We sell toys online under our own brand and want a ready-to-fly quadcopter with a camera for beginners. Parcels are handled roughly, learners crash, and one return eats the profit on several sales.

1. We expect to sell 300,000 a year. It is a cheap product, and after safety, cost matters most.
2. It ships fully assembled, in a carton with 350 x 350 x 120 mm of room for the craft.
3. Ready to fly, with camera and battery, it weighs less than 150 g.
4. It flies for 6 minutes on a charge. It can also lift 20 g on top of its own camera.
5. It runs on one 3.7 V lithium cell. Our charger takes a keyed two-pin plug of 2 mm pitch. The owner changes the cell without tools.
6. The camera looks forward and sends a 640 x 480 picture to a phone by Wi-Fi. Control and picture reach 50 m in the open.
7. Standing on the floor, everything under the body except what it stands on clears the ground by at least 20 mm.
8. It survives hard landings at 1.1 m/s.
9. Flying into a flat wall must not bring the propellers against it. If a propeller is blocked, all motors switch off within 0.2 s.
10. Whatever breaks first in a crash can be replaced from outside with a small screwdriver.
11. The pilot can tell front from rear at a glance, also at dusk.
12. It is used indoors and outdoors in calm, dry weather, from 0 to 40 °C.

The maker will be an ordinary toy factory with its own tool room, moulding, printing, painting and electronics lines. Its usual suppliers cover sheet metal, wire, turned, cast and sintered parts, motors, cells, textiles and packaging.

---

**What the brief comes down to**

At 150 g each rotor must hold up 0.150 x 9.81 / 4 = 0.37 N. Six minutes from a 500 mAh cell allows 3.7 V x 0.5 Ah / 0.1 h = 18.5 W. For the hard landing I take 25 N upward at each foot. The four together then stop the craft in about 1.6 mm (2 x 0.08 J / 100 N).

**Lift from a small cell**

1. **Large, slow propellers.** The ideal hovering power of a rotor is T^1.5 / √(2ρA). At 150 g, four 55 mm propellers driven straight from the motors need about 12 W in still air, before any loss. Four of 135 mm need 4.8 W. The small ones would need 64% overall efficiency to reach six minutes and the large ones 26%, so I take 135 mm.

2. **One gear stage.** A 135 mm propeller takes about 3.6 mN·m in hover. A cheap 7 x 20 mm coreless motor gives 0.75 mN·m continuously, so it cannot drive the propeller directly. A nine-tooth pinion and a 60-tooth wheel give 6.67 to 1. With nine tenths passed on, the rotor gets 0.75 x 6.67 x 0.9 = 4.5 mN·m, and 6.3 mN·m in spurts. At 4,800 rpm in hover the motor turns at 32,000 rpm.

3. **One carrier for motor and bearings.** Module 0.3 teeth lose continuous contact once their centres open by 0.13 mm. Seats shared between two body halves would add the errors of both. One acetal moulding holds the motor and both bronze bushes, and keeps the motor's axis within 0.05 mm of its place. The shaft's running play of 0.04 mm adds about 0.03 mm at the wheel. The wheel is acetal too, so both grow alike with heat. The pinion is nylon, to run on acetal.

4. **Thrust and end play.** In flight the wheel's hub bears up on the lower bush with up to 0.5 N. At rest a collar under the propeller bears on the upper one. The gaps are 0.2 and 0.3 mm. The 1.96 mm steel shaft runs in 2 mm bores.

**A body that is also the frame**

5. **Two hollow ABS shells in an X.** A flat frame would need separate covers for wires, gears and cell. Two moulded shells, 0.92 mm thick, are frame and covers in one. The shafts stand on a 160 mm square, which leaves 25 mm between neighbouring propeller tips. The rims meet in a stepped lap, which closes the 0.15 mm line that shows between them.

6. **Vents, no seals.** Each motor turns up to about 1.6 W into heat in hover (3.6 W in, 2 W out at the shaft). Slots in the motor towers and vents in the arms and pods let it out. Dry use permits this.

7. **Legs near the belly.** Feet under the motor pods would put 25 N at 113 mm from the middle. That bends the arm at its root (30 mm out) with 25 x 83 = 2,075 N·mm. My feet touch down at about 85 mm and give 25 x 55 = 1,375 N·mm, and the outer arm carries only the inertia of its own drive and guard. The legs are polypropylene, which bends before it breaks. Near 0 °C only an impact copolymer does so, and that grade must still be specified for legs and guards.

8. **Quarter guards.** A full ring would need about 350 mm more rail for each rotor, or 6 g in all at 4.9 mm² section. That is a third of the payload. I guard only the outward quarter. The rail reaches 77.5 mm from the shaft and the blade tip 67.5 mm.

**Cell, camera and lights**

9. **Battery bay.** The 25 x 42 x 9 mm cell slides in from the rear. A foam pad presses it on the door with about 1.5 N (15 kPa x 98 mm²) and pushes the door open when the catch lets go. The catch is a 1.6 mm tongue of the belly floor. A bridge stops it after 1.25 mm, which limits the strain at its root to about 1.2% (1.5 x 1.6 x 1.25 / 16²). The cell sits 6.8 mm behind the middle to balance the camera.

10. **Camera slung under the belly.** Inside the body it would compete with the cell for room. Outside it is one unit that hooks on a ledge and takes two screws. Its aerial points rearward in a tube, away from the motors' leads.

11. **Lights.** Each arm has an LED behind a tinted polycarbonate lens on its underside, orange-red in front and green at the rear. From straight above the arm hides that lens. A second LED, on top of the same board, therefore shines into a light guide of the same colour, which ends in the arm's crown as a dot of 5.6 mm. The two LEDs share the board's 19 mA, and the four guides add 0.6 g.

12. **Power and cut-out.** Full throttle draws about 7.5 A. The 20C cell gives 10 A and the plug carries 9 A. Transistors on the main board switch each motor, and shunts show a blocked rotor's current. The slide switch cuts the logic supply, and the transistors then fall open.

**Making**

- *Shells, deck, door, camera case, aerial tube and cap:* injection-moulded ABS. At 300,000 a year the moulds cost little per craft. The shapes have draft, even walls and cored bosses, and the tower slots are cored from below to save slides.
- *Legs and guards:* moulded polypropylene.
- *Propellers:* moulded nylon in two hands. The trailing edge keeps 0.45 mm so that the mould fills.
- *Carriers and wheels; pinions:* precision mouldings in acetal and nylon. The pins for the motor and the lower bush stand in one mould half, which holds their distance.
- *Lenses and light guides:* moulded polycarbonate.
- *Rotor shafts:* stainless wire, cut, knurled, cross-drilled and ground.
- *Collars:* cold-headed steel, zinc plated.
- *Boards:* etched FR4 with placed components.
- *Bought:* motors, bushes, cell, plugs, switch, foam, camera module, Wi-Fi board, aerial and 38 tapping screws.

**Wires**

- A motor pair and a light pair run inside each arm, pressed into forks on cross ribs. Fins on the carrier hold the motor's pair against its can.
- The cell's lead folds behind the door, so the plug comes out to the fingers.
- The camera's three wires hang in a short loop and plug into the belly.

**Assembly**

1. Press the pinions on the motors, the wheels on the shafts, and bushes and motors into the carriers.
2. Fit lenses, light boards, camera socket, door, foam, deck and switch to the lower shell.
3. Seat the four drives. Solder the leads with the main board face down over the shell, then screw it down.
4. Glue the light guides into the upper shell, close it and drive 16 screws from below.
5. Add legs, guards, collars and propellers.
6. Close the camera, hook it on tail down, swing it up, screw it and plug it in.
7. Slide in the cell and tuck the plug on top of it.

A propeller, guard or leg comes off with one screw. A motor takes far longer: propellers, guards, legs (the feet stand below four of the shell screws) and 16 shell screws come off first, and its leads are soldered.

**Check against the brief**

The model still has the quarter guards, not the cages that point 9 calls for.

1. *Cost:* not costed. The 38 screws are the first place to look for savings.
2. *Carton:* met, at about 315 x 315 x 105 mm over guards and propellers. *Rough parcels:* not shown; the packed craft must pass drop tests.
3. *Mass:* met by estimate as drawn. I aimed at 120 g, but the parts add up to about 134 g. That leaves less than 16 g for the cages that point 9 calls for.
4. *Six minutes:* 0.5 Ah / 4.3 A gives 7 minutes by calculation, if the cell yields its whole charge. Six minutes take 86% of it; to be tested. *20 g more:* met on a full cell by estimate, with little in hand. On the nose it takes the front rotors to about 4.4 of their 4.5 mN·m. Full throttle should lift about 205 g on a full cell and 170 g at 3.7 V, against 154 g loaded. With the load on the nose, a front rotor must hold about 41 g (134 / 4 x 4.4 / 3.6) of the 42.5 g it can lift at 3.7 V. Below 3.7 V, late in a charge, it may no longer hold height with the 20 g; to be tested. The craft must become lighter or its motors stronger, unless the buyer needs the 20 g only on a fuller cell, which is still to be asked.
5. *Cell:* met. It is a single 3.7 V cell with the charger's plug, behind a door opened by hand.
6. *Picture:* met by the 0.3 megapixel module. *50 m:* to be tested, also with the tail or nose toward the phone, where the aerial sends least.
7. *Ground clearance:* met, 27 mm under the camera's lead.
8. *Landing:* to be tested. The leg's screw sees about 61 N (25 x 29.7 / 12.2).
9. *Flat wall:* met at a gentle touch, with 10 mm between wall and blade when level and about 5 mm at 30° of tilt. How far the guards bend in a fast hit is to be tested. *Fingers:* missed. Between two guards about 155 mm stays open, so a chair leg can still reach a blade, and so can a finger from above. Before release the guards must become cages that keep a child's finger off the blades from every side, yet open with a small screwdriver to change a propeller. Closing the rings alone adds 6 g and, with the 20 g on the nose, takes the front rotors to about 4.6 mN·m, over their 4.5, so mass, drive and flight time must be worked out again. *Cut-out:* designed for 0.1 s; to be tested.
10. *Repair from outside:* met for propellers, guards and legs; that these break first is to be tested. The brushed motors, which also wear, can't be replaced from outside. Their life is to be tested; if it is short enough to bring returns, they need plugged leads and a hatch in each arm.
11. *Front and rear:* met at close range by colour from below and from the side through the lenses, and from above in flight through the light guides. To a pilot who looks down from 1.5 m, a dot of 5.6 mm spans about 13 minutes of arc, and the eye can separate 1. At 50 m it spans only 0.4, so there the brightness of dots and lenses decides, which must still be worked out. The turning blades hide a dot for a twelfth of the time (2 x 11.5 / (2π x 44)). A blade that stops over a dot hides it until the rotors turn. How well the colours read at dusk is to be tested.
12. *Environment:* dry use only, as the vents let water in. Motor heat at 40 °C is to be tested, and so is flight time at 0 °C, where the cell gives less.

design.py (build123d, millimetres) builds the pieces and their assembly, and ends with product, the parts list, where each made piece names the folder of its shop programs. Its other words: bodies: what moves as one, the first standing still; joins: how the copies of a body hold; joints: a tree, each at 0 in the pose drawn; after: joints that move first; holds_by: the pair that keeps a setting, or hand, or load; stops: copies that meet at the end of a range; couples: gears, screws, belts and cables; cables: drawn only; order: each copy with the way it comes from, and how far; show: about six seconds of the product at work; limbs: a latch, tab or flap that bends as part of its piece; yearly: how many are made in a year; spec: the ratings, loads, sizes and flows of such a product; turn: leaves its place by turning; drives: what moves each axis; tools: tool points with their payload; balances: it walks, flies, swims or balances; tolerances: datums, sizes and fits that matter, by piece. Part 1 of 3:

FILE: design.py
"""Toy camera quadcopter with four geared, brushed rotor drives. The camera looks along -Y."""

import functools
import math

from build123d import *


# Airframe. An arm has its own frame: X outward from the craft's middle, Y across, Z up from the floor.
PITCH = 160
REACH = PITCH / math.sqrt(2)
ARMS = {"front left": 225, "front right": 315, "rear right": 45, "rear left": 135}
BLADE_ANGLES = {"front left": 43, "front right": 140, "rear right": 53, "rear left": 137}
HANDS = {"front left": 1, "front right": -1, "rear right": 1, "rear left": -1}  # 1: anticlockwise from above, kind A
WALL = 0.92
DRAFT = 1.0
SEAM_Z, SEAM_FALL, REVEAL = 81.2, 0.036, 0.15  # the seam falls along each arm; the reveal is the line that shows outside the lap
LAP_H, LAP_SKIRT, LAP_PLAY, LAP_BACK, LAP_LEAN = 0.9, 0.42, 0.08, 1.04, 6  # the lower shell's tongue stands inside the upper one's skirt
GATE_D, DRILL_POINT = 3.0, 118  # the upper shell is fed from inside its crown, and a drill takes the sprue off
POD_R, POD_TOP, POD_KEEL = 14.3, 86.0, 71.6
# Sections of the shell from the waist to the pod: spine x, rim x, rim y, crown z, keel z, fullness above and below
SHELL_ROWS = [
    (0, 25.2, 25.2, 95.9, 60.2, 0.61, 0.84),
    (7, 29.8, 21.3, 95.8, 60.2, 0.61, 0.82),
    (21, 36.5, 17.7, 94.9, 60.3, 0.59, 0.76),
    (38, 45, 15, 92.5, 61.1, 0.58, 0.70),
    (53, 55, 13.1, 89.8, 63.3, 0.58, 0.65),
    (65, 66, 11.6, 87.9, 65.8, 0.58, 0.62),
    (76, 77, 10.4, 86.6, 68.3, 0.58, 0.62),
    (87, 87, 9.7, 86.0, 70.5, 0.58, 0.64),
    (95, 95, 10, POD_TOP, 71.5, 0.58, 0.72),
    (102, 101, 11.6, POD_TOP, POD_KEEL, 0.60, 0.78),
    (107, 107, 13.4, POD_TOP, POD_KEEL, 0.62, 0.82),
    *[(REACH - a * a / 2700, REACH + POD_R * math.cos(math.radians(a)), POD_R * math.sin(math.radians(a)), POD_TOP, POD_KEEL, 0.64, 0.84) for a in (90, 67.5, 45, 22.5, 0)],
]
RIM_LEAN = 3
LAP_LUG = SHELL_ROWS[6][1:3]  # the place on the rim where a lug backs the tongue

# Gearing
MODULE, PINION_TEETH, WHEEL_TEETH, SHIFT = 0.3, 9, 60, 0.45
PINION_BACKLASH, WHEEL_BACKLASH = 0.01, 0.07
RATIO = WHEEL_TEETH / PINION_TEETH
CENTRES = MODULE * (PINION_TEETH + WHEEL_TEETH) / 2
MOTOR_X = REACH - CENTRES
PINION_Z, PINION_H, PINION_TIP_R, PINION_ROOT_R = 67.7, 2.7, 1.74, 1.07
WHEEL_Z, WHEEL_H, WHEEL_TIP_R, WHEEL_ROOT_R = 67.9, 2.0, 9.2, 8.49  # long tips: contact ratio 1.34, and over 1 until the centres open by 0.13
WHEEL_HUB_D, WHEEL_HUB_H, WHEEL_WEB, WHEEL_RIM_R = 4.2, 3.1, 1.0, 7.6
WHEEL_HOLES, WHEEL_HOLE_D, WHEEL_HOLE_R = 6, 3.4, 4.9

# Motor, shaft and bushes
MOTOR_D, MOTOR_L, MOTOR_Z, MOTOR_SHAFT_D, MOTOR_SHAFT_L = 7.0, 20, 71.1, 1.0, 3.5
MOTOR_FLOAT, PINION_BORE = 0.2, 0.99  # the motor's knurl stands 0.04 proud and bites into the pinion; drawn plain
BORE_D, RUNNING_PLAY = 2.0, 0.04
SHAFT_D, SHAFT_TOP, KNURL_BITE = BORE_D - RUNNING_PLAY, 104.4, 0.04
PRESS, CRUSH = 0.05, 0.1  # interference on a diameter, and at the tip of a crush rib
BUSH_D, BUSH_L, FLANGE_D, FLANGE_T, BUSH_Z = 4.0, 3.0, 5.0, 0.8, (71.2, 84.4)  # z of the two thrust faces
BUSH_SEAT_D, MOTOR_SEAT_D, LEAD_IN = BUSH_D - PRESS, MOTOR_D - PRESS, 0.4  # both cored; the motor is a push fit, held between the two shells
BUSH_SEAT_BAND, MOTOR_SEAT_BAND, PINION_BAND, WHEEL_BAND = (-0.04, 0.03), (-0.035, 0.05), (-0.05, 0.01), (-0.025, 0.04)  # limits of the moulded bores about their sizes
SEAT_POSITION = 0.1  # the zone for the motor's axis, set from the lower bush's
COLLAR_D, COLLAR_Z = 3.8, 84.7

# Carrier
PLATE_Z, PLATE_T = 75.5, 1.2
COLUMN_D, COLUMN_Z, SLEEVE_D, SLEEVE_Z = 6.0, (BUSH_Z[0] + FLANGE_T, BUSH_Z[1] - FLANGE_T), 8.9, (73.3, 81.5)
CARRIER_SEATS = [(REACH, COLUMN_D, BUSH_SEAT_D, COLUMN_Z), (MOTOR_X, SLEEVE_D, MOTOR_SEAT_D, SLEEVE_Z)]  # x, outside, bore, ends
EAR, EAR_D = (98.3, 6.5), 4.0
DOWEL_Y, DOWEL_D, DOWEL_POST_D, DOWEL_H = 11.0, 1.2, 2.8, 1.8
LEAD_FORK_L, LEAD_FORK_Z = 2.2, 83.4  # two fins hold the motor's leads against its can

# Pod
TOWER_X, TOWER_TOP, TOWER_R, TOWER_LEAN = 102.5, 94.1, 4.6, 8.7
TOWER_SLOTS, TOWER_SLOT_W, TOWER_SLOT_TOP, TOWER_SLOT_R = (-120, -40, 40, 120), 1.8, 92.9, 6.15
POD_WINDOW, POD_WINDOW_SIZE, POD_WINDOW_WAY = (103.9, 9.7, 81.9), (6.8, 2.2), (108, 38)  # bearing and rise
POD_SCOOP, POD_SCOOP_Z = [(100.2, 7.4), (108.4, 9.9), (107.6, 14.5), (98.0, 11.8)], 80.6  # the recess that frames the window
CUP_Z, CUP_R, CUP_NOSE_R, CUP_LEAN, CUP_EDGE = 66.3, 11.6, 4.2, 5, 2.5
STEP_Z, STEP_X, STEP_Y, STEP_NOSE = 80.8, 116.3, 7.4, (123.2, 1.0)
TIP_X, TIP_D, TIP_Z = 125.8, 4.2, 71.0
BADGE_X, BADGE_SIZE, BADGE_H = 90, (3.6, 2.4), 0.3
SHAFT_HOLE_D = 4.6

# Arm vents: middle, length; they lie in a shallow scoop
VENTS, VENT_W, VENT_WAY = [((52.6, 10.2, 84.9), 8.8), ((57.3, 9.7, 84.1), 6.9), ((61.8, 9.3, 83.5), 5.2)], 1.9, (130, 42)
SCOOP, SCOOP_DEPTH = [(53.9, 6.4), (66.0, 6.9), (59.2, 13.7), (44.7, 16.1)], 0.3

# Screws and bosses
SCREW_D, PILOT_D, CLEAR_D, SINK_D = 1.4, 1.1, 1.6, 3.4
BOSS_D, SOCKET_D, SOCKET_DEPTH, SEAT_T, PILOT_DEPTH = 2.9, 5.2, 0.9, 1.2, 5.8
SHELL_BOSSES = [(30, 0, 85.0), (91.5, 0, 79.0)]  # x, y, height at which the two shells' bosses meet
SMALL_PILOT_D, SMALL_CLEAR_D, SMALL_SINK_D = 1.0, 1.4, 2.7  # for 1.2 screws
FIT = 0.1
# Cross ribs with a fork for each pair of wires: x, y at which the rib starts, z of its top
WIRE_FORKS, FORK_Y, FORK_W, FORK_DEPTH, WIRE_D = [(47.8, 0, 70.0), (89.3, 1.9, 76.8)], 5.2, 1.1, 2.0, 0.55

# Belly box: z, half width, half length, corner radius
BELLY_Z = 53.0
BELLY_ROWS = [(BELLY_Z, 17.2, 30.4, 4.0), (59, 22.2, 31.5, 6.0), (76, 23.2, 34.6, 7.0)]
BELLY_EDGE = 2.0
FLOOR_Z = BELLY_Z + WALL
KEEL_Y, KEEL_R, KEEL_H = (-29.2, -20.5), 3.6, 1.7  # the half-round rib under the belly's front, on which the camera's clip rides

# Battery bay, deck, door and switch
CELL_SIZE, CELL_Y, CELL_Z, CELL_SWELL = (25, 42, 9), 6.8, 56.3, 0.6  # room over the cell's edges; its middle is free up to the deck
CELL_FRONT, CELL_REAR, CELL_TOP = CELL_Y - CELL_SIZE[1] / 2, CELL_Y + CELL_SIZE[1] / 2, CELL_Z + CELL_SIZE[2]
PLUG_SIZE, SOCKET_SIZE, PLUG_PITCH, PLUG_OUT = (2.8, 5.4, 8.5), (4.0, 6.6, 7), 2, 4  # two-pin battery plug
PLUG_AT, LEAD_D = (-1.5, 20.5, CELL_TOP + SOCKET_SIZE[0] / 2), 1.3  # the mated pair lies on the cell; its leads are AWG 22
LEAD_ROOT_X = 9.2  # where the cell's lead leaves its rear edge
BAY_X, RAIL_X, BAY_STEP = 13.2, 9.0, (16, 65.5)  # ahead of this y the side walls end at this z
FOAM_SIZE, FOAM_SQUEEZE = (14, 7, 4), 1.4  # the pad ahead of the cell presses it on the door, and throws the door open when the catch lets go
STOP_Y = CELL_FRONT - FOAM_SIZE[2] + FOAM_SQUEEZE
DECK_Z, DECK_X, DECK_FRONT, DECK_REAR = 72.0, 15.2, -20, (33.3, 36.4)  # the rear edge follows the shell's waist: y at its middle and its ends
DECK_SCREW, DECK_PIN, DECK_RIB_Y = (17.4, 3), (14.8, -18), (-11, 14)
DECK_WINDOWS = [(-1.5, 13, 26), (20.2, 22, 9.6)]  # y, width, length: one saves weight, the battery lead drops through the other
HINGE_Y, HINGE_Z, HINGE_D, DOOR_OPEN = 31.5, 71.0, 1.6, 106
DOOR_TOP, DOOR_BOTTOM, DOOR_T, DOOR_PLAY, DOOR_RIB_X = 72.4, 54.9, 1.2, 0.25, 8
CATCH_ROOT, CATCH_END, CATCH_W, CATCH_T, CATCH_BITE = 12.5, 32.2, 10, 1.6, 0.9
BRIDGE_Y, BRIDGE_GAP, BRIDGE_T, SLIT_W = (25, 28.5), 1.25, 1.4, 1.0  # the bridge under the catch stops it
CATCH_PRESS = round(math.degrees(math.atan(BRIDGE_GAP / (BRIDGE_Y[1] - CATCH_ROOT))), 1)
SWITCH_SIZE, SWITCH_Y, SWITCH_Z, KNOB_W, KNOB_L, SWITCH_TRAVEL = (8.6, 4.4, 4.4), 28.6, 76.6, 2, 7, 2
JACK_AT, JACK_SIZE, JACK_Z = (19.2, -9), (3.2, 5.8, 5.0), 56.0

# Main board and light boards
BOARD_SIZE, BOARD_T, BOARD_R, BOARD_Z = (33.5, 35), 1.0, 3.0, 76.0
BOARD_HOLE, BOARD_HOLE_D, BOARD_PIN_D, BOARD_POST_D, BOARD_PILOT_D = 12.7, 2.2, 1.5, 3.8, 1.35
BOARD_SCREWS, BOARD_PIN = [(-BOARD_HOLE, -BOARD_HOLE), (BOARD_HOLE, -BOARD_HOLE), (-BOARD_HOLE, BOARD_HOLE)], (BOARD_HOLE, BOARD_HOLE)
LIGHT_SIZE, LIGHT_T, LIGHT_X, LIGHT_PADS = (7.5, 11), 0.8, -4.5, [(-2, 1.6), (-2, -1.6)]
# Solder holes for the leads, plus first
EDGE_X, EDGE_Y = 15.3, 16.1
MOTOR_PADS = {name: [(side * EDGE_X, y) for y in ys] for name, side, ys in (("front left", -1, (6.2, 1.8)), ("front right", 1, (6.2, 1.8)), ("rear right", 1, (8.4, 4.0)), ("rear left", -1, (8.4, 4.0)))}
LAMP_PADS = {name: [(x * 8.6, y * EDGE_Y), (x * 6.6, y * EDGE_Y)] for name, x, y in (("front left", -1, -1), ("front right", 1, -1), ("rear right", 1, 1), ("rear left", -1, 1))}
CELL_PADS, SWITCH_PADS = [(-2, 15.2), (2, 15.2)], [(-EDGE_X, -1.4), (-EDGE_X, -3.6)]
CAMERA_PADS, AERIAL_PAD = [(EDGE_X, -3), (EDGE_X, -5), (EDGE_X, -7)], (3.6, -EDGE_Y)

# Light lens, in a frame on its seat under the arm
LENS_AT, LENS_TILT = (71.8, 0, 70.4), 12
LENS_SIZE, LENS_DEPTH, LENS_LEAN, LENS_EDGE, LENS_FLANGE, LENS_WALL = (29.5, 11), 6.4, 14, 4.0, 0.9, 1.1
# Light guide from the light board's upper LED to the arm's crown: z of foot, seat and top; diameters of head, foot and bore; fall of the crown
GUIDE_X, GUIDE_Z, GUIDE_D, GUIDE_FALL = 68.8, (73.2, 86.0, 87.4), (5.6, 2.8, 3.6), 7.2

# Leg: z, inner x, widest x, outer x, half width, fullness of the inner side
LEG_TOP = 59.8
LEG_ROWS = [
    (-0.1, 78.3, 84.7, 91.3, 6.1, 0.56),
    (1.4, 78.6, 84.4, 90.8, 5.8, 0.58),
    (3.2, 79.2, 82.6, 88.0, 4.0, 0.72),
    (5.5, 78.9, 80.6, 86.7, 3.3, 0.88),
    (10, 77.6, 78.8, 85.3, 3.2, 0.92),
    (17, 75.0, 76.2, 82.6, 3.2, 0.92),
    (26, 70.8, 72.0, 78.8, 3.3, 0.92),
    (34, 65.6, 66.8, 74.6, 3.4, 0.92),
    (40.5, 59.0, 60.2, 70.7, 3.6, 0.92),
    (45.5, 51.0, 52.2, 67.2, 3.8, 0.92),
    (49.5, 42.6, 43.8, 64.2, 3.9, 0.92),
    (53, 38.2, 39.4, 61.4, 4.0, 0.92),
    (56.5, 36.4, 37.6, 58.3, 4.1, 0.92),
    (LEG_TOP, 36.2, 37.4, 55.0, 4.1, 0.92),
]
LEG_HEAD_T, LEG_SOLE_T, LEG_NOSE_T = 2.0, 2.4, 2.0
LEG_FLANKS = [(11, 0.9), (23, 1.2), (43, 1.3), (LEG_TOP, 0.9)]  # up to this z the channel's flanks are this thick
FLUTE_Z, FLUTE_W, FLUTE_DEPTH = (6, 54), 1.9, 0.6
PEGS, PEG_D, PEG_H = (38.7, 52.7), 3.0, 4.5
LEG_SCREW_X, LEG_SCREW_D, LEG_PILOT_D, LEG_CLEAR_D = 42.8, 2.0, 1.6, 2.2
PAD_X, PAD_W = (35.6, 55.4), 9.0

# Guard, in a frame on the rotor shaft
RAIL_R, RAIL_Z, RAIL_SIZE, RAIL_SPAN, HOOK_R, HOOK_TURN = 76.3, 98.4, (2.4, 2.6), 43, 6, 50
SPOKE_ROOT, SPOKE_ANGLE = (1.8, 7.8), 35.5
KNUCKLE_Z, KNUCKLE_D, KNUCKLE_L = 86.7, 2.6, 4.0  # the knob across each side spoke's root
# Spokes: distance from the shaft, z of the widest line, width, height above and below it
SIDE_SPOKE = [(8, 86.3, 2.5, 1.2, 1.1), (20, 85.8, 2.7, 1.3, 1.3), (36, 85.3, 2.6, 1.3, 1.3), (49, 85.8, 2.5, 1.2, 1.2), (59, 88.3, 2.3, 1.1, 1.1), (67, 92.9, 2.1, 1.0, 1.0), (72.5, 96.9, 2.0, 0.9, 0.9), (RAIL_R, RAIL_Z, 1.9, 0.9, 0.9)]
MID_SPOKE = [(13.6, 85.2, 2.2, 2.2, 2.9), (22, 85.9, 2.1, 2.1, 2.6), (33, 86.9, 2.0, 1.9, 2.0), (44, 87.6, 2.1, 1.6, 1.6), (54, 88.6, 2.2, 1.3, 1.3), (62, 91.7, 2.2, 1.1, 1.1), (68, 95.4, 2.1, 1.0, 1.0), (72.5, 97.6, 2.0, 0.9, 0.9), (RAIL_R, RAIL_Z, 1.9, 0.9, 0.9)]
YOKE_END, YOKE_W, YOKE_Z, EYE_D, EYE_TOP = (4.9, 8.7), 2.2, (82.0, 86.6), 3.9, 87.8
GUARD_PEG, GUARD_PEG_D, GUARD_PEG_Z, GUARD_FOOT = (5.5, 8.05), 1.5, 79.6, 3.0

# Propeller. Blade: radius, trailing y and z, leading y and z, thickness
HUB_Z, HUB_TOP, HUB_D, HEAD_D, HEAD_Z, HUB_MOUTH = 90.5, 105.0, 4.9, 7.0, 102.0, (3.0, 1.2)
HUB_BORE = SHAFT_D + FIT
CROSS_Z, CROSS_SEAT, CROSS_PAD_D, CROSS_HOLE_D = 99.5, 2.65, 2.8, 1.25
BLADE_ROWS = [
    (2.0, -2.4, 102.9, 2.4, 103.7, 1.8),
    (6, -3.6, 102.0, 4.0, 104.3, 1.5),
    (11, -5.8, 100.2, 5.0, 104.7, 1.25),
    (15, -8.0, 98.5, 5.3, 104.8, 1.15),
    (18, -8.8, 98.1, 5.4, 104.9, 1.1),
    (22, -8.5, 98.5, 5.4, 104.9, 1.1),
    (32, -7.6, 99.8, 5.3, 105.0, 1.1),
    (44, -6.4, 101.2, 5.1, 105.0, 1.05),
    (56, -5.2, 102.4, 4.9, 105.0, 1.05),
    (63, -4.5, 103.1, 4.6, 105.0, 1.05),
    (66.2, -3.8, 103.4, 3.6, 104.9, 1.05),
    (67.5, -2.4, 103.8, 1.6, 104.6, 1.05),
]
BLADE_CAMBER = 0.05
BLADE_NOSE, BLADE_BACK = 0.8, 0.55  # fullness of the aerofoil's round nose and of its back, in thicknesses
BLADE_EDGE = 0.45  # the trailing edge keeps a land for the mould to fill

# Camera, in a frame on its axis. Case and nose: y, half width, half height
CAMERA_Z = 38.0
CASE_ROWS = [(-28, 11.9, 9.5), (-19.5, 12.6, 10.1), (-9, 12.8, 9.6), (2, 12.4, 8.2), (11, 11.7, 6.7), (17, 9.7, 5.5), (20.5, 6.8, 4.8)]
NOSE_ROWS = [(-36.4, 7.2, 6.7), (-34.8, 9.3, 7.9), (-32, 11.0, 8.9), CASE_ROWS[0]]
CASE_FULL, FLANK_X = 0.58, 12.15
RING_D, RING_Y, BARREL_D = 12.2, -40.0, 7.0
SENSOR_W, SENSOR_Y, CRADLE_X, TONGUE_L, TONGUE_Z = 12, (-26.6, -25.6), (4.7, 5.6), 2.0, -4.5
NOSE_SCREW, NOSE_SEAT_Y = (8.3, 3.5), -31.2
POST_X, POST_W, POST_Y, POST_CORNERS, POST_LEANS = 9.0, 4.0, (4.4, 11.3), (2.8, 0.9), (8, 2, 6, 1)  # leans: front, rear, inside, outside
LUG_Y, LUG_W, LUG_H, LUG_LEAN = (7.1, 10.1), 2.2, 4.0, 8  # the belly's lugs, which enter the posts
MOUNT_Z, MOUNT_SEAT_Y = 50.8, 11.2  # a screw from behind through each post and its lug
CLIP_Y, CLIP_W, LIP_L, LIP_R, LIP_T = (-21.6, -20.5), 8, 1.9, 5.6, 0.9
LEDGE_W, LEDGE_Y, LEDGE_PLAY, HANGER_T, HOOK_TILT = 6, (-20.1, -18.3), 0.25, 1.8, 10  # the camera hooks on the ledge tail down, and swings up
LEDGE_Z = BELLY_Z - KEEL_H - FIT - LIP_T - LEDGE_PLAY
GILLS, GILL_SIZE = (-6, -2.8, 0.4), (9, 1.6)
LEAD_SLIT_Y, LEAD_SLIT, LEAD_PINCH = -10.5, (1.1, 3.2), 0.55
CASE_SCREW_Y = 13.5
WIFI_Y, WIFI_SIZE, WIFI_Z = -5.25, (15, 31.6, 0.8), -2.6
WIFI_STOP_Y = WIFI_Y - WIFI_SIZE[1] / 2 - 2 * FIT  # the cradle's ribs end here and stop the radio board ahead, the screw well stops it behind
TUBE_D, TUBE_TIP_D, TUBE_END, CAP_D, CAP_L, AERIAL_D, AERIAL_END = 6.9, 6.3, 45, 8.4, 4.2, 1.0, 66


# ---------------------------------------------------------------- shared features

def tan(degrees):
    return math.tan(math.radians(degrees))


def way(bearing, rise=0):
    """A unit vector from its bearing in plan and its rise."""
    return Vector(1, 0, 0).rotate(Axis.Y, -rise).rotate(Axis.Z, bearing)


def seam(x):
    return SEAM_Z - SEAM_FALL * x


def pin(x, y, root, tip, d, draft=DRAFT):
    """An upright pin, boss or cored hole: d across at its tip, wider toward its root."""
    length = abs(tip - root)
    stand = Plane((x, y, root), z_dir=(0, 0, tip - root))
    return Solid.make_cone(d / 2 + length * tan(draft), d / 2, length, stand) if draft else Solid.make_cylinder(d / 2, length, stand)


def spigot(x, y, root, tip, d, lead=0.25):
    """A boss or dowel with a lead-in chamfer at its tip."""
    with BuildPart() as part:
        add(pin(x, y, root, tip, d))
        chamfer(part.edges().filter_by(GeomType.CIRCLE).sort_by(Axis.Z)[-1 if tip > root else 0], lead)
    return part.part


def lead_in(x, y, mouth, into, d):
    """The chamfer at the mouth of a hole that runs up (1) or down (-1) from there."""
    return pin(x, y, mouth - into * FIT, mouth + into * (LEAD_IN + FIT), d - 2 * FIT * tan(35), 35)


def along_y(x, z, y0, y1, d, draft=0.0):
    """A pin or hole along Y: d across at y1."""
    return pin(x, -z, y0, y1, d, draft).rotate(Axis.X, -90)


def rib(x0, x1, y0, y1, root, tip, draft=0.7):
    """An upright rib or cored pocket with the given plan at its tip, wider toward its root."""
    grow = abs(tip - root) * tan(draft)
    (x0, x1), (y0, y1) = sorted((x0, x1)), sorted((y0, y1))
    plans = [Wire.make_polygon([(x0 - g, y0 - g, z), (x1 + g, y0 - g, z), (x1 + g, y1 + g, z), (x0 - g, y1 + g, z)]) for g, z in ((grow, root), (0, tip))]
    return Solid.make_loft(plans, ruled=True)


def on_arms(*shapes):
    """Features of one arm, repeated on all four."""
    return [shape.rotate(Axis.Z, angle) for angle in ARMS.values() for shape in shapes]


def eased(rows, steps, before=None, after=None):
    """The rows, with more between them on a smooth curve."""
    before = before or [2 * a - b for a, b in zip(rows[0], rows[1])]
    after = after or [2 * a - b for a, b in zip(rows[-1], rows[-2])]
    run, out = [before, *rows, after], []
    for four in zip(run, run[1:], run[2:], run[3:]):
        for t in (k / steps for k in range(steps)):
            out.append(tuple(b + t * (c - a + t * (2 * a - 5 * b + 4 * c - d + t * (3 * (b - c) + d - a))) / 2 for a, b, c, d in zip(*four)))
    return [*out, tuple(rows[-1])]


def oval(centre, across, above, below, full=0.56, full_below=None):
    """A closed section: centre to its widest point (across), to its top (above) and to its bottom (below). Without below, it is flat there."""
    centre, across, edges = Vector(centre), Vector(across), []
    for high, k in ((above, full), (below, full_below or full)):
        if high is None:
            edges.append(Edge.make_line(centre + across, centre - across))
            continue
        for side in (across, -across):
            top = centre + Vector(high)
            edges.append(Edge.make_bezier(centre + side, centre + side + Vector(high) * k, top + side * k, top))
    return Wire(edges)


# ---------------------------------------------------------------- shells

@functools.cache
def shell_rows():
    waist, tip = SHELL_ROWS[1], SHELL_ROWS[-2]
    return eased(SHELL_ROWS, 2, (waist[0], waist[2], waist[1], *waist[3:]), (tip[0], tip[1], -tip[2], *tip[3:]))


@functools.cache
def hull(side, inset=0.0, lap=False):
    """One arm of the X-shaped body above (1) or below (-1) the seam, lofted from waist to pod. With an inset, it runs on past the seam.
    With lap, its rim has the step of the lap joint: the rebate inside the upper shell, or the outer or inner face of the lower one's tongue."""
    rows, sections, past = shell_rows(), [], side * inset * 0.3 + REVEAL * (side < 0)
    for k, (spine, x, y, crown, keel, full_above, full_below) in enumerate(rows):
        a, b = rows[max(k - 1, 0)], rows[min(k + 1, len(rows) - 1)]
        out = way(45) if k == 0 else way(0) if b is rows[k] else Vector(a[2] - b[2], b[1] - a[1], 0).normalized()
        by_seam = lambda depth, lift: Vector(x, y, seam(x - out.X * depth) + lift) - out * depth
        ridge, full, column = (crown, full_above, 3) if side > 0 else (keel, full_below, 4)
        slope = (b[column] - a[column]) / (b[0] - a[0]) if k else 0
        top, rim = Vector(spine, 0, ridge - side * inset * math.hypot(1, slope)), by_seam(inset, -past)
        run, rise = Vector(rim.X - spine, rim.Y, slope * (rim.X - spine)), (top.Z - rim.Z) * full
        end = by_seam(LAP_BACK, -past) if lap and side < 0 and inset else rim
        flank, steps = Edge.make_bezier(top, top + run * full, rim + Vector(0, 0, rise) - out * abs(rise) * tan(RIM_LEAN), end), []
        if lap and side > 0:
            shoulder = LAP_H + (WALL - inset) / 2
            flank = flank.trim(0, 1 - (shoulder + past) / flank.length)
            steps = [by_seam(LAP_SKIRT * inset / WALL + lift * tan(LAP_LEAN), lift) for lift in (shoulder, -past)]
        elif lap and inset:
            steps = [by_seam(LAP_BACK - LAP_H * tan(DRAFT), LAP_H + 0.3)]
        elif lap:
            steps = [by_seam(LAP_SKIRT + LAP_PLAY + lift * tan(LAP_LEAN), lift) for lift in (-past, LAP_H)]
        corners = [flank @ 1, *steps]
        sections.append((Wire([flank, *[Edge.make_line(p, q) for p, q in zip(corners, corners[1:])]]), top, corners[-1]))
    skin, (_, ridge, waist), tip = Shell.make_loft([section for section, _, _ in sections]), sections[0], sections[-1][2]
    rim = min(skin.edges(), key=lambda edge: sum(min((corner.center() - end).length for corner in edge.vertices()) for end in (waist, tip)))
    middle = Vector(0, 0, waist.Z + SEAM_FALL * waist.X)
    base = Face(Wire([rim, rim.mirror(Plane.XZ), Edge.make_line(waist, middle), Edge.make_line(middle, (waist.X, -waist.Y, waist.Z))]))
    mitre = Face(Wire([*filter(on_mitre, skin.edges()), Edge.make_line(waist, middle), Edge.make_line(middle, ridge)]))
    return Solid(Shell([*skin.faces(), *skin.mirror(Plane.XZ).faces(), mitre, mitre.mirror(Plane.XZ), base]))


def on_mitre(shape):
    return all(abs(abs(corner.Y) - corner.X) < 1e-4 for corner in shape.vertices())


def four_arms(arm):
    """Knits four copies of one arm together at their mitres."""
    return Solid(Shell(on_arms(*[face for face in arm.faces() if not on_mitre(face)])))


def beyond_seam(side, shift=0.0, size=170):
    """All in one arm's quarter that lies above (1) or below (-1) the seam, which may be shifted up."""
    plan = [(0, 0), (size, -size), (size, size)]
    return Solid.make_loft([Wire.make_polygon([(x, y, seam(x) + shift) for x, y in plan]), Wire.make_polygon([(x, y, SEAM_Z + side * 60) for x, y in plan])], ruled=True)


def tower(inset):
    with BuildPart() as part:
        add(pin(TOWER_X, 0, 82 - inset, TOWER_TOP - inset, 2 * (TOWER_R - inset + inset * tan(TOWER_LEAN)), TOWER_LEAN).rotate(Axis((TOWER_X, 0, 0), (0, 0, 1)), 180))
        fillet(part.edges().sort_by(Axis.Z)[-1], 1.1 - inset)
    return part.part


def guard_step(inset):
    """The step in the pod's nose that takes the guard's yoke."""
    half = [(STEP_X - inset, 18), (STEP_X - inset, STEP_Y - 0.42 * inset), (STEP_NOSE[0] - inset, STEP_NOSE[1] - 0.42 * inset)]
    with BuildPart() as part:
        with BuildSketch(Plane.XY.offset(STEP_Z - inset)):
            Polygon(*half, *[(x, -y) for x, y in half[::-1]], (135, -18), (135, 18), align=None)
        extrude(amount=8, taper=-DRAFT)
    return part.part


def upper_arm(inset=0.0):
    with BuildPart() as part:
        add(hull(1, inset, lap=inset > 0))
        add(guard_step(inset), mode=Mode.SUBTRACT)
        add(tower(inset))
    return part.part


def upper_windows(grow=0.0):
    """Vents and pod windows of one arm: each cutter with a point on the steel's shut-off and its bearing."""
    found = []
    for side in (1, -1):
        for (x, y, z), length in VENTS:
            bearing = side * VENT_WAY[0]
            with BuildPart() as cutter:
                with BuildSketch(Plane((x, side * y, z), x_dir=way(bearing + 90), z_dir=way(bearing, VENT_WAY[1]))):
                    RectangleRounded(VENT_W + 2 * grow, length + 2 * grow, 0.6 + grow)
                extrude(amount=2.4, both=True)
            found.append((cutter.part, (x, side * y, z), bearing))
        (x, y, z), bearing = POD_WINDOW, side * POD_WINDOW_WAY[0]
        with BuildPart() as cutter:
            with BuildSketch(Plane((x, side * y, z), x_dir=way(bearing + 90), z_dir=way(bearing, POD_WINDOW_WAY[1]))):
                RectangleRounded(POD_WINDOW_SIZE[0] + 2 * grow, POD_WINDOW_SIZE[1] + 2 * grow, 0.5 + grow)
            extrude(amount=1.5, both=True)
        found.append((cutter.part, (x, side * y, z), bearing))
    return found


def tower_slots(grow=0.0):
    """Cored from below, so that they need no slide."""
    half = TOWER_SLOT_W / 2 + grow
    slot = rib(TOWER_X + 3, TOWER_X + TOWER_SLOT_R + grow, -half, half, POD_TOP - 2.5, TOWER_SLOT_TOP + grow, DRAFT)
    return [slot.rotate(Axis((TOWER_X, 0, 0), (0, 0, 1)), bearing) for bearing in TOWER_SLOTS]


def scoops():
    """The shallow recesses round the vents and pod windows of one arm."""
    with BuildPart() as part:
        for outline, floor in ((SCOOP, SEAM_Z - 0.2), (POD_SCOOP, POD_SCOOP_Z)):
            with BuildSketch(Plane.XY.offset(floor)) as plan:
                Polygon(*outline, align=None)
                fillet(plan.vertices(), 0.8)
            extrude(amount=12)
        add(hull(1, SCOOP_DEPTH), mode=Mode.SUBTRACT)
    return [*part.solids(), *part.part.mirror(Plane.XZ).solids()]


def motor_grip(side):
    """A ridge in the tower that crushes on the motor's tail and keeps the can from turning"""
    tail, tip = MOTOR_Z + MOTOR_L, MOTOR_D / 2 - CRUSH
    rows = ((tail - 3.5, tip + 0.7), (tail - 1.8, tip + 0.03), (TOWER_TOP, tip - 0.07))
    return Solid.make_loft([Wire.make_polygon([(MOTOR_X, side * y, z), (MOTOR_X - 2, side * (y + 2), z), (MOTOR_X + 2, side * (y + 2), z)]) for z, y in rows], ruled=True)


def upper_bosses():
    """The bosses that hang in one arm: four take screws, and two press the carrier down round its dowels. Each is cored right up to the skin"""
    ears = [(EAR[0], side * EAR[1], PLATE_Z + PLATE_T, PILOT_D) for side in (1, -1)]
    dowels = [(REACH, side * DOWEL_Y, PLATE_Z + PLATE_T, CLEAR_D) for side in (1, -1)]
    places = [*[(*boss, PILOT_D) for boss in SHELL_BOSSES], *ears, *dowels]
    return [spigot(x, y, z + 11, z, BOSS_D).cut(pin(x, y, z - 1, z + 12, hole - 0.2, 0.6)) for x, y, z, hole in places]


def lap_lug(side):
    """A rib in the upper shell whose foot reaches down behind the tongue, so that neither rim can be pushed in"""
    (x, y), z = LAP_LUG, seam(LAP_LUG[0])
    face, back = y - LAP_BACK - 1.5 * FIT, y - LAP_BACK - 1.6
    with BuildPart() as lug:
        with BuildSketch(Plane.YZ.offset(x)):
            outline = [(y, z + LAP_H + FIT), (y, POD_TOP + 1), (back - 0.2, POD_TOP + 1), (back, z - 0.8), (face - 0.5, z - 0.8), (face, z), (face, z + LAP_H + FIT)]
            Polygon(*outline, align=None)
        extrude(amount=0.35, both=True)
    return lug.part if side > 0 else lug.part.mirror(Plane.XZ)


def guide_head(grow=0.0):
    """The light guide's head, not yet trimmed to the crown, or with grow its well in the arm"""
    return pin(GUIDE_X, 0, GUIDE_Z[2] + 1, GUIDE_Z[1], GUIDE_D[0] + 2 * grow).rotate(Axis((GUIDE_X, 0, 0), (0, 0, 1)), 90)


def make_upper_shell():
    bosses = [*upper_bosses(), lap_lug(1), lap_lug(-1), pin(GUIDE_X, 0, GUIDE_Z[2] + 1, GUIDE_Z[1] - WALL, GUIDE_D[0] + 2 * WALL)]
    with BuildPart() as room:
        add(upper_arm(WALL))
        add(bosses, mode=Mode.SUBTRACT)
        add(rib(MOTOR_X + 1.3, MOTOR_X + 6, -0.45, 0.45, TOWER_TOP, MOTOR_Z + MOTOR_L + MOTOR_FLOAT), mode=Mode.SUBTRACT)  # stop over the motor
        add([motor_grip(side) for side in (1, -1)], mode=Mode.SUBTRACT)
    with BuildPart() as feet:
        add(bosses)
        add(beyond_seam(1), mode=Mode.SUBTRACT)
    with BuildPart() as tip:
        add(pin(TIP_X, 0, 75, YOKE_Z[0], TIP_D - 0.1))
        add(beyond_seam(-1), mode=Mode.SUBTRACT)
    with BuildPart() as arm:
        add(upper_arm())
        with BuildSketch(Plane((BADGE_X, 0, POD_TOP - 0.6))):
            Ellipse(*BADGE_SIZE)
        extrude(amount=0.6 + BADGE_H)
        add([*scoops(), room.part], mode=Mode.SUBTRACT)
        add([feet.part, tip.part])
        add([cutter for cutter, _, _ in upper_windows()] + tower_slots(), mode=Mode.SUBTRACT)
        pegs = [pin(REACH + GUARD_PEG[0], side * GUARD_PEG[1], STEP_Z + 1, STEP_Z - WALL - 0.3, GUARD_PEG_D + 2 * FIT, 0) for side in (1, -1)]
        add([*pegs, pin(REACH, 0, 88, 83, SHAFT_HOLE_D, 0), pin(TIP_X, 0, 83, 75, CLEAR_D, 0)], mode=Mode.SUBTRACT)
        add([guide_head(FIT / 2), pin(GUIDE_X, 0, GUIDE_Z[1] + FIT, GUIDE_Z[1] - WALL - FIT, GUIDE_D[2], 0)], mode=Mode.SUBTRACT)
    with BuildPart() as keeper:  # keeps the switch in its seat
        add(rib(-3, 3, SWITCH_Y - 0.5, SWITCH_Y + 0.5, 95, SWITCH_Z + SWITCH_SIZE[2] + 0.3))
        add(four_arms(hull(1, WALL / 2)), mode=Mode.INTERSECT)
    with BuildPart() as gate:  # the ring that the drill's point leaves of the sprue
        with BuildSketch(Plane.XZ):
            inside, r = SHELL_ROWS[0][3] - WALL - FIT, GATE_D / 2
            Polygon((0, inside), (r, inside - r / tan(DRILL_POINT / 2)), (r, inside + WALL / 2), (0, inside + WALL / 2), align=None)
        revolve(axis=Axis.Z)
    with BuildPart() as shell:
        add(four_arms(arm.part))
        add([keeper.part, gate.part])
    return shell.part


def belly(inset):
    with BuildPart() as part:
        for k, (z, x, y, r) in enumerate(BELLY_ROWS):
            with BuildSketch(Plane.XY.offset(z + inset * (1, 0.4, 1)[k])):
                RectangleRounded(2 * (x - inset * (0.47, 1, 1)[k]), 2 * (y - inset * (0.81, 0.94, 0.81)[k]), r - inset * 0.7)
        loft(ruled=True)
        fillet(part.faces().sort_by(Axis.Z)[0].edges(), BELLY_EDGE - inset)
    return part.part


def gear_cup(inset):
    big, small = CUP_R - inset * 0.92, CUP_NOSE_R - inset * 0.92
    touch = way(90 + math.degrees(math.asin((big - small) / CENTRES)))
    a, b = (REACH + big * touch.X, big * touch.Y), (MOTOR_X + small * touch.X, small * touch.Y)
    with BuildPart() as part:
        with BuildSketch(Plane.XY.offset(CUP_Z + inset)):
            with BuildLine():
                ThreePointArc((a[0], -a[1]), (REACH + big, 0), a)
                Line(a, b)
                ThreePointArc(b, (MOTOR_X - small, 0), (b[0], -b[1]))
                Line((b[0], -b[1]), (a[0], -a[1]))
            make_face()
        extrude(amount=8.6, taper=-CUP_LEAN)
        fillet(part.faces().sort_by(Axis.Z)[0].edges(), CUP_EDGE - inset)
    return part.part


def leg_pad(inset):
    with BuildPart() as part:
        with BuildSketch(Plane((sum(PAD_X) / 2, 0, LEG_TOP + inset))):
            SlotOverall(PAD_X[1] - PAD_X[0] - 1.7 * inset, PAD_W - 1.7 * inset)
        extrude(amount=7.5, taper=-10)
    return part.part


def lower_arm(inset=0.0, lap=False):
    with BuildPart() as part:
        add(hull(-1, inset, lap))
        add([gear_cup(inset), leg_pad(inset)])
    return part.part


def lower_body(inset=0.0, arm=None):
    with BuildPart() as part:
        add(four_arms(arm or lower_arm(inset)))
        add(belly(inset))
    return part.part


LENS_SEAT = Location(LENS_AT, (0, -LENS_TILT, 0))


def blister(inset, above=0.0):
    """The lens's dome below its seat."""
    grow = above * tan(LENS_LEAN) - inset / math.cos(math.radians(LENS_LEAN))
    with BuildPart() as part:
        with BuildSketch(Plane.XY.offset(above)):
            SlotOverall(LENS_SIZE[0] + 2 * grow, LENS_SIZE[1] + 2 * grow)
        extrude(amount=-(LENS_DEPTH + above - inset), taper=LENS_LEAN)
        fillet(part.faces().sort_by(Axis.Z)[0].edges(), LENS_EDGE - inset)
    return part.part


def lower_sinks():
    """x, y and seat height of the screw wells in one arm"""
    return [(x, y, z - SEAT_T) for x, y, z in SHELL_BOSSES] + [(EAR[0], side * EAR[1], PLATE_Z - SEAT_T) for side in (1, -1)]


def arm_pockets(grow=0.0):
    """Screw wells, and the leg's sockets and pilot hole, cored from below; the root screw's well comes first"""
    wells = [pin(x, y, BELLY_Z - 1, z + grow, SINK_D + 2 * grow, 0.5) for x, y, z in lower_sinks()]
    sockets = [pin(x, 0, LEG_TOP - 1, LEG_TOP + PEG_H + 0.4 + grow, PEG_D + FIT + 2 * grow, 0.5) for x in PEGS]
    return [*wells, *sockets, pin(LEG_SCREW_X, 0, LEG_TOP - 1, LEG_TOP + PILOT_DEPTH + grow, LEG_PILOT_D + 2 * grow, 0)]


def jack_plan(grow):
    (x, y), (wide, long, _) = JACK_AT, JACK_SIZE
    return x - wide / 2 - grow, x + wide / 2 + grow, y - long / 2 - grow, y + long / 2 + grow


def jack_mouth(grow=0.0):
    """The camera socket's pocket. Plugging in presses the socket against its roof."""
    return rib(*jack_plan(FIT + grow), BELLY_Z - 1, JACK_Z + JACK_SIZE[2] + grow)


def door_y(z):
    """The door's middle plane leans like the belly's rear wall."""
    return HINGE_Y + (z - HINGE_Z) * (BELLY_ROWS[2][2] - BELLY_ROWS[0][2]) / (BELLY_ROWS[2][0] - BELLY_ROWS[0][0])


def doorway(grow=0.0):
    return rib(-BAY_X + 0.2 - grow, BAY_X - 0.2 + grow, 27, 42, DOOR_TOP + grow, FLOOR_Z - grow, 0)


def lens_collar():
    """The wall round the lens's opening, whose top is the seat."""
    with BuildPart() as collar:
        for drop, grow in ((0, 2.1), (6, 2.6)):
            with BuildSketch(Plane(Location((0, 0, -drop)) * LENS_SEAT)):
                SlotOverall(LENS_SIZE[0] + grow, LENS_SIZE[1] + grow)
        loft()
    return collar.part


def lens_opening():
    return blister(-0.05, 0.01).moved(LENS_SEAT)


def wire_forks():
    """Cross ribs of one arm, each with a notch either side into which a pair of wires is pressed"""
    with BuildPart() as ribs:
        for x, start, top in WIRE_FORKS:
            for side in (1, -1):
                add(rib(x - 0.4, x + 0.4, side * start, side * 17, LEG_TOP, top, 0.5))
                add(rib(x - 1, x + 1, side * FORK_Y - FORK_W / 2, side * FORK_Y + FORK_W / 2, top + FIT, top - FORK_DEPTH, 3), mode=Mode.SUBTRACT)
    return ribs.solids()


def keel(inset, top):
    """The half-round rib under the belly, up to the height top."""
    with BuildPart() as part:
        add(along_y(0, BELLY_Z - KEEL_H + KEEL_R, KEEL_Y[0] + inset, KEEL_Y[1] - inset, 2 * (KEEL_R - inset)))
        split(bisect_by=Plane.XY.offset(top), keep=Keep.BOTTOM)
    return part.part


def ledge_window(grow=0.0):
    """Lets the core reach down through the floor to the top of the camera's ledge"""
    return rib(-LEDGE_W / 2 - grow, LEDGE_W / 2 + grow, LEDGE_Y[0] - grow, LEDGE_Y[1] + grow, FLOOR_Z + FIT, LEDGE_Z - 6 * grow, 0)


def camera_lug(side, grow=0.0):
    """The tapered lug under the belly, or with grow its socket in the camera's post"""
    with BuildPart() as lug:
        for drop in (-FIT, LUG_H + 4 * grow):
            front, rear = LUG_Y[0] - 2 * grow + drop * tan(DRAFT), LUG_Y[1] + grow - drop * tan(LUG_LEAN)
            with BuildSketch(Plane((side * POST_X, (front + rear) / 2, BELLY_Z - drop))):
                Rectangle(LUG_W + 2 * grow - 2 * drop * tan(DRAFT), rear - front)
        loft()
    return lug.part


def mount_pilots():
    return [along_y(side * POST_X, MOUNT_Z, LUG_Y[0] - FIT, LUG_Y[1], SMALL_PILOT_D) for side in (1, -1)]


def catch_gap(grow=0.0):
    """The room between the catch and the bridge that stops it"""
    half = CATCH_W / 2 + SLIT_W
    return rib(-half, half, BRIDGE_Y[0] - FIT, BRIDGE_Y[1] + FIT + 80 * grow, BELLY_Z + grow, BELLY_Z - BRIDGE_GAP, 0)


def make_lower_shell():
    (root, *bosses), (root_well, *pockets) = [pin(x, y, BELLY_Z, z + SOCKET_DEPTH, SOCKET_D, 0.5) for x, y, z in SHELL_BOSSES], arm_pockets()
    root_hole, *holes = [pin(x, y, z + 3, z - 0.5, CLEAR_D, 0) for x, y, z in lower_sinks()]
    root_seat, *seats = [pin(x, y, z + 2, z, BOSS_D + 3 * FIT, 0).fuse(lead_in(x, y, z + SOCKET_DEPTH, -1, BOSS_D + 3 * FIT)) for x, y, z in SHELL_BOSSES]
    with BuildPart() as tip:
        add(pin(TIP_X, 0, 78, TIP_Z, TIP_D - 0.1))
        fillet(tip.edges().sort_by(Axis.Z)[0], 0.8)
        add(beyond_seam(1), mode=Mode.SUBTRACT)
    with BuildPart() as tongue_gap:  # the tongue stops either side of the guard screw's boss
        add(pin(TIP_X, 0, 75, 80, TIP_D + 0.5, 0))
        add(beyond_seam(-1, -REVEAL / 2), mode=Mode.SUBTRACT)
    with BuildPart() as arm_room:
        add(lower_arm(WALL, lap=True))
        # Screw bosses, lens collar, the carrier's posts, the ledge under the motor and the leg's sockets
        bosses += [lens_collar(), pin(LEG_SCREW_X, 0, LEG_TOP, LEG_TOP + PILOT_DEPTH + WALL, 2 * LEG_SCREW_D)]
        bosses += [pin(EAR[0], side * EAR[1], 68, PLATE_Z, SOCKET_D, 0.5) for side in (1, -1)]
        bosses += [pin(REACH, side * DOWEL_Y, CUP_Z, PLATE_Z, DOWEL_POST_D, 0.5) for side in (1, -1)]
        bosses += [rib(MOTOR_X - 5, MOTOR_X - 2.3, -0.45, 0.45, CUP_Z, MOTOR_Z - MOTOR_FLOAT)]
        bosses += [pin(x, 0, LEG_TOP, LEG_TOP + PEG_H + 0.4 + WALL, PEG_D + 2 * WALL) for x in PEGS]
        add([*bosses, *wire_forks()], mode=Mode.SUBTRACT)
    with BuildPart() as arm:
        add(lower_arm(lap=True))
        add([arm_room.part, tongue_gap.part], mode=Mode.SUBTRACT)
        add(bosses[0] & beyond_seam(1, -2))  # the arm's screw boss rises above the seam
        add([tip.part, *[spigot(REACH, side * DOWEL_Y, PLATE_Z, PLATE_Z + DOWEL_H, DOWEL_D, 0.3) for side in (1, -1)]])
        add([*pockets, *holes, *seats, pin(TIP_X, 0, 78, TIP_Z + WALL, PILOT_D, 0), lens_opening()], mode=Mode.SUBTRACT)
    with BuildPart() as midwall:
        add(lower_body(WALL / 2))
        add(pin(0, 0, 78, 90, 2 * SHELL_BOSSES[0][0] + SOCKET_D + 2, 0))  # the root bosses rise above the seam
    with BuildPart() as box:
        add(belly(0))
        add(four_arms(lower_arm(WALL / 2)), mode=Mode.SUBTRACT)
        add(keel(0, BELLY_Z + WALL / 2))
    with BuildPart() as bay:
        # Battery bay: side walls, front stop, rails, cross ribs, the deck's bosses and the camera socket's seat
        add([rib(side * BAY_X, side * (BAY_X + 0.8), -36, 42, BELLY_Z, DECK_Z, 0.55) for side in (1, -1)])
        add(rib(-20, 20, -40, BAY_STEP[0], DECK_Z + 1, BAY_STEP[1], DRAFT), mode=Mode.SUBTRACT)
        add([rib(-RAIL_X, RAIL_X, STOP_Y - 0.04, STOP_Y - 0.94, BELLY_Z, CELL_TOP, 0.55), rib(*jack_plan(1.0), BELLY_Z, JACK_Z + JACK_SIZE[2] + WALL), *on_arms(root)])
        add(rib(-RAIL_X, RAIL_X, CATCH_ROOT - CATCH_T, CATCH_ROOT, BELLY_Z, CELL_Z - 0.7, 0))  # stiffens the root of the catch
        for side in (1, -1):
            add([rib(side * (BAY_X + 0.5), side * 38, y - 0.45, y + 0.45, BELLY_Z, BAY_STEP[1] - 0.5) for y in (-14.5, 12)])
            add([pin(side * DECK_SCREW[0], DECK_SCREW[1], BELLY_Z, DECK_Z, BOSS_D, 0.5), pin(side * DECK_PIN[0], DECK_PIN[1], BELLY_Z, DECK_Z, DOWEL_POST_D, 0.5)])
            add(rib(side * (BAY_X + 0.5), side * DECK_SCREW[0], DECK_SCREW[1] - 0.45, DECK_SCREW[1] + 0.45, BELLY_Z, BAY_STEP[1] - 0.5))
            add(spigot(side * DECK_PIN[0], DECK_PIN[1], DECK_Z, DECK_Z + DOWEL_H, DOWEL_D, 0.3))
            with BuildSketch(Plane.YZ.offset(side * RAIL_X)):
                Polygon((STOP_Y - 0.5, BELLY_Z), (CELL_REAR - 0.2, BELLY_Z), (CELL_REAR - 0.2, CELL_Z - 1), (CELL_REAR - 2, CELL_Z), (STOP_Y - 0.5, CELL_Z), align=None)
            extrude(amount=0.45, both=True)
        add(midwall.part, mode=Mode.INTERSECT)
    with BuildPart() as fittings:
        # The bridge, the sprung catch over it, the door's stops, and the camera's hanger and lugs
        pier = CATCH_W / 2 + 2 * SLIT_W
        add(rib(-pier, pier, *BRIDGE_Y, BELLY_Z + FIT, BELLY_Z - BRIDGE_GAP - BRIDGE_T))
        add(catch_gap(2 * FIT), mode=Mode.SUBTRACT)
        with BuildSketch(Plane.YZ):
            top, barb = BELLY_Z + CATCH_T, DOOR_BOTTOM + CATCH_BITE
            back = door_y(barb) + DOOR_T / 2 + FIT
            Polygon((CATCH_ROOT, BELLY_Z), (CATCH_END, BELLY_Z), (CATCH_END, top - 0.3), (back + 0.5, barb), (back, barb), (back, top), (CATCH_ROOT, top), align=None)
        extrude(amount=CATCH_W / 2, both=True)
        add(rib(-CLIP_W / 2, CLIP_W / 2, LEDGE_Y[1], LEDGE_Y[1] + HANGER_T, BELLY_Z + FIT, BELLY_Z - LUG_H))
        add(rib(-LEDGE_W / 2, LEDGE_W / 2, LEDGE_Y[0], LEDGE_Y[1] + FIT, LEDGE_Z, BELLY_Z - LUG_H, 0))
        for side in (1, -1):
            add(rib(side * (BAY_X - 1.6), side * (BAY_X + 0.4), 25.8, door_y(DOOR_BOTTOM) - DOOR_T / 2 - 0.02, FLOOR_Z - 0.5, DOOR_BOTTOM + 0.6, 0))
            add(camera_lug(side))
        add([*mount_pilots(), ledge_window()], mode=Mode.SUBTRACT)
    # Doorway, pivot notches, switch notch, camera socket, the keel's hollow and the slits beside the catch
    notch, pivot = (KNOB_W + SWITCH_TRAVEL) / 2 + 0.5, HINGE_D / 2 + FIT
    openings = [doorway(), rib(-BAY_X - 1.6, BAY_X + 1.6, HINGE_Y - pivot, HINGE_Y + pivot, DECK_Z + 0.2, HINGE_Z - pivot, 0)]
    openings += [rib(-notch, notch, 33, 39, SEAM_Z + 1, SWITCH_Z + SWITCH_SIZE[2] / 2 - KNOB_W / 2 - 0.5), jack_mouth(), rib(*jack_plan(-0.9), JACK_Z + JACK_SIZE[2] + 2, JACK_Z, 0)]
    openings += [ledge_window(), keel(WALL, FLOOR_Z + FIT)]
    for side in (1, -1):
        openings += [rib(side * CATCH_W / 2, side * (CATCH_W / 2 + SLIT_W), CATCH_ROOT, 34, FLOOR_Z + 0.5, BELLY_Z - 1, 0), pin(side * DECK_SCREW[0], DECK_SCREW[1], DECK_Z + 1, DECK_Z - PILOT_DEPTH, PILOT_D, 0)]
    with BuildPart() as shell:
        add(four_arms(arm.part))
        add(box.part)
        add(belly(WALL), mode=Mode.SUBTRACT)
        add(bay.part)
        add([*openings, *on_arms(root_well, root_hole, root_seat)], mode=Mode.SUBTRACT)
        add(fittings.part)
    return shell.part


def make_lens():
    with BuildPart() as lens:
        add(blister(0))
        with BuildSketch():
            SlotOverall(LENS_SIZE[0] + 2 * LENS_FLANGE, LENS_SIZE[1] + 2 * LENS_FLANGE)
        extrude(amount=LENS_WALL)
        add(blister(LENS_WALL, LENS_WALL + 0.1), mode=Mode.SUBTRACT)
        # Stops either side of the light board
        with Locations(*[(LIGHT_X + end * (LIGHT_SIZE[0] / 2 + 0.6), side * (LENS_SIZE[1] / 2 + 0.1), LENS_WALL) for end in (1, -1) for side in (1, -1)]):
            Cylinder(0.5, LIGHT_T, align=(Align.CENTER, Align.CENTER, Align.MIN))
    return lens.part


def make_light_guide():
    """Leads light from the top of the light board to the arm's crown. In the frame of the arm."""
    foot, seat, top = GUIDE_Z
    with BuildPart() as guide:
        add(guide_head())
        split(bisect_by=Plane((GUIDE_X, 0, top), z_dir=(-tan(GUIDE_FALL), 0, -1)))
        add(pin(GUIDE_X, 0, seat + FIT, foot, GUIDE_D[1]))
    return guide.part


# ---------------------------------------------------------------- legs, guards and propellers

def leg_rows():
    return eased(LEG_ROWS, 2)


def leg_row(z):
    rows = leg_rows()
    a, b = next((a, b) for a, b in zip(rows, rows[1:]) if b[0] >= z)
    return [p + (q - p) * (z - a[0]) / (b[0] - a[0]) for p, q in zip(a, b)]


def leg_channel(grow=0.0):
    """The hollow that opens toward the craft's middle"""
    heights, sections = [LEG_SOLE_T + 1.6, 7, 11, 17, 23, 29, 34, 39, 43, 47, 51, 55, LEG_TOP - LEG_HEAD_T], []
    for z in heights:
        _, inner, widest, outer, half, _ = leg_row(z)
        end = (z == heights[-1]) - (z == heights[0])
        back, nose = inner - 3 - 2 * (38 < z < 56), outer - LEG_NOSE_T + grow
        slope, flank = end * tan(DRAFT), next(thick for top, thick in LEG_FLANKS if z <= top)
        sections.append(oval((back, 0, z + end * grow + slope * (LEG_SCREW_X - back) * (end > 0)), (0, half - flank + grow, 0), (nose - back, 0, -slope * (nose - back)), None, 0.68))
    return Solid.make_loft(sections)

def make_leg():
    flute = []
    for k in range(13):
        share = (1 - math.cos(math.pi * k / 12)) / 2
        z = FLUTE_Z[0] + (FLUTE_Z[1] - FLUTE_Z[0]) * (share + k / 12) / 2
        depth = FLUTE_DEPTH * min(1, 1.4 * min(k, 12 - k) - 0.5)
        flute.append(Wire.make_circle(FLUTE_W * 1.6, Plane((leg_row(z)[3] - depth + FLUTE_W * 1.6, 0, z))))
    with BuildPart() as leg:
        add(Solid.make_loft([oval((widest, 0, z), (0, half, 0), (outer - widest, 0, 0), (inner - widest, 0, 0), 0.56 + 0.22 * (full - 0.56) / 0.36, full) for z, inner, widest, outer, half, full in leg_rows()]))
        add(leg_channel(), mode=Mode.SUBTRACT)
        add(Solid.make_loft(flute), mode=Mode.SUBTRACT)
        for end in (1, -1):  # the sole's draft
            split(bisect_by=Plane((LEG_ROWS[0][2] + 0.3, 0, 0), z_dir=(-end * tan(DRAFT), 0, 1)))
        for x in PEGS:
            add(pin(x, 0, LEG_TOP - 0.5, LEG_TOP + PEG_H, PEG_D, 0.5))
        chamfer(leg.edges().group_by(Axis.Z)[-1], 0.4)
        add(pin(LEG_SCREW_X, 0, LEG_TOP + 1, LEG_TOP - LEG_HEAD_T - 0.5, LEG_CLEAR_D, 0), mode=Mode.SUBTRACT)
    return leg.part


def spoke(rows, root, end):
    """A spoke that runs straight in plan from root to end and rises as its rows say."""
    root, run = Vector(root), (Vector(end) - Vector(root)).normalized()
    rows, sections = eased(rows, 2), []
    for k, (r, z, width, above, below) in enumerate(rows):
        a, b = rows[max(k - 1, 0)], rows[min(k + 1, len(rows) - 1)]
        steep = math.hypot(1, (b[1] - a[1]) / (b[0] - a[0]))
        along = math.sqrt(r * r - root.cross(run).length ** 2) - root.dot(run)
        sections.append(oval(root + run * along + Vector(0, 0, z), Vector(-run.Y, run.X, 0) * width / 2, (0, 0, above * steep), (0, 0, -below * steep), 0.62))
    return Solid.make_loft(sections)


def make_guard():
    eye = TIP_X - REACH
    with BuildLine() as path:
        arc = CenterArc((0, 0, RAIL_Z), RAIL_R, -RAIL_SPAN, 2 * RAIL_SPAN)
        JernArc(arc @ 1, arc % 1, HOOK_R, HOOK_TURN)
        JernArc(arc @ 0, -(arc % 0), HOOK_R, -HOOK_TURN)
    line = Wire(path.edges()).moved(Location((0, 0, RAIL_Z - path.edges()[0].center().Z)))
    with BuildPart() as rail:
        with BuildSketch(Plane(line @ 0, x_dir=(0, 0, 1), z_dir=line % 0)):
            Ellipse(RAIL_SIZE[1] / 2, RAIL_SIZE[0] / 2)
        sweep(path=line)
        fillet([edge for face in rail.faces().filter_by(GeomType.PLANE) for edge in face.edges()], 0.9)
    side = spoke(SIDE_SPOKE, SPOKE_ROOT, way(SPOKE_ANGLE) * RAIL_R)
    with BuildPart() as knuckle:
        with BuildSketch(Plane((*SPOKE_ROOT, KNUCKLE_Z), z_dir=way(SPOKE_ANGLE + 90))):
            Circle(KNUCKLE_D / 2)
        extrude(amount=KNUCKLE_L / 2, both=True)
        fillet(knuckle.edges().filter_by(GeomType.CIRCLE), 0.9)
    bar = Vector(YOKE_END) - Vector(eye, 0)
    with BuildPart() as yoke:
        with BuildSketch(Plane.XY.offset(YOKE_Z[0])):
            with Locations(Vector(eye, 0) + bar / 2):
                SlotCenterToCenter(bar.length, YOKE_W - 0.15, rotation=math.degrees(math.atan2(bar.Y, bar.X)))
        extrude(amount=YOKE_Z[1] - YOKE_Z[0], taper=-DRAFT)
        fillet(yoke.faces().sort_by(Axis.Z)[-1].edges(), 0.5)
        # A foot that stands on the pod's step, and a peg that plugs into it
        with BuildSketch(Plane.XY.offset(YOKE_Z[0])):
            with Locations(Vector(YOKE_END) - bar.normalized() * GUARD_FOOT / 2):
                SlotCenterToCenter(GUARD_FOOT, YOKE_W - 0.3, rotation=math.degrees(math.atan2(bar.Y, bar.X)))
        extrude(amount=STEP_Z - YOKE_Z[0])
        add(pin(*GUARD_PEG, STEP_Z, GUARD_PEG_Z, GUARD_PEG_D))
    with BuildPart() as guard:
        add(pin(eye, 0, EYE_TOP, YOKE_Z[0], EYE_D - 0.2))
        add([yoke.part, yoke.part.mirror(Plane.XZ)])
        add([side, side.mirror(Plane.XZ), spoke(MID_SPOKE, (0, 0), (RAIL_R, 0))])
        add([rail.part, knuckle.part, knuckle.part.mirror(Plane.XZ)])
        add(pin(eye, 0, EYE_TOP + 1, YOKE_Z[0] - 1, CLEAR_D, 0), mode=Mode.SUBTRACT)
    return guard.part


def blade_sections():
    """Trailing edge, the pole that cambers the middle line, leading edge and upright thickness at each station."""
    for r, y0, z0, y1, z1, thick in eased(BLADE_ROWS, 2):
        trailing, leading = Vector(r, y0, z0), Vector(r, y1, z1)
        yield trailing, (trailing + leading) / 2 + Vector(0, 0, 9 / 4 * BLADE_CAMBER * (y1 - y0)), leading, thick * (leading - trailing).length / (y1 - y0)
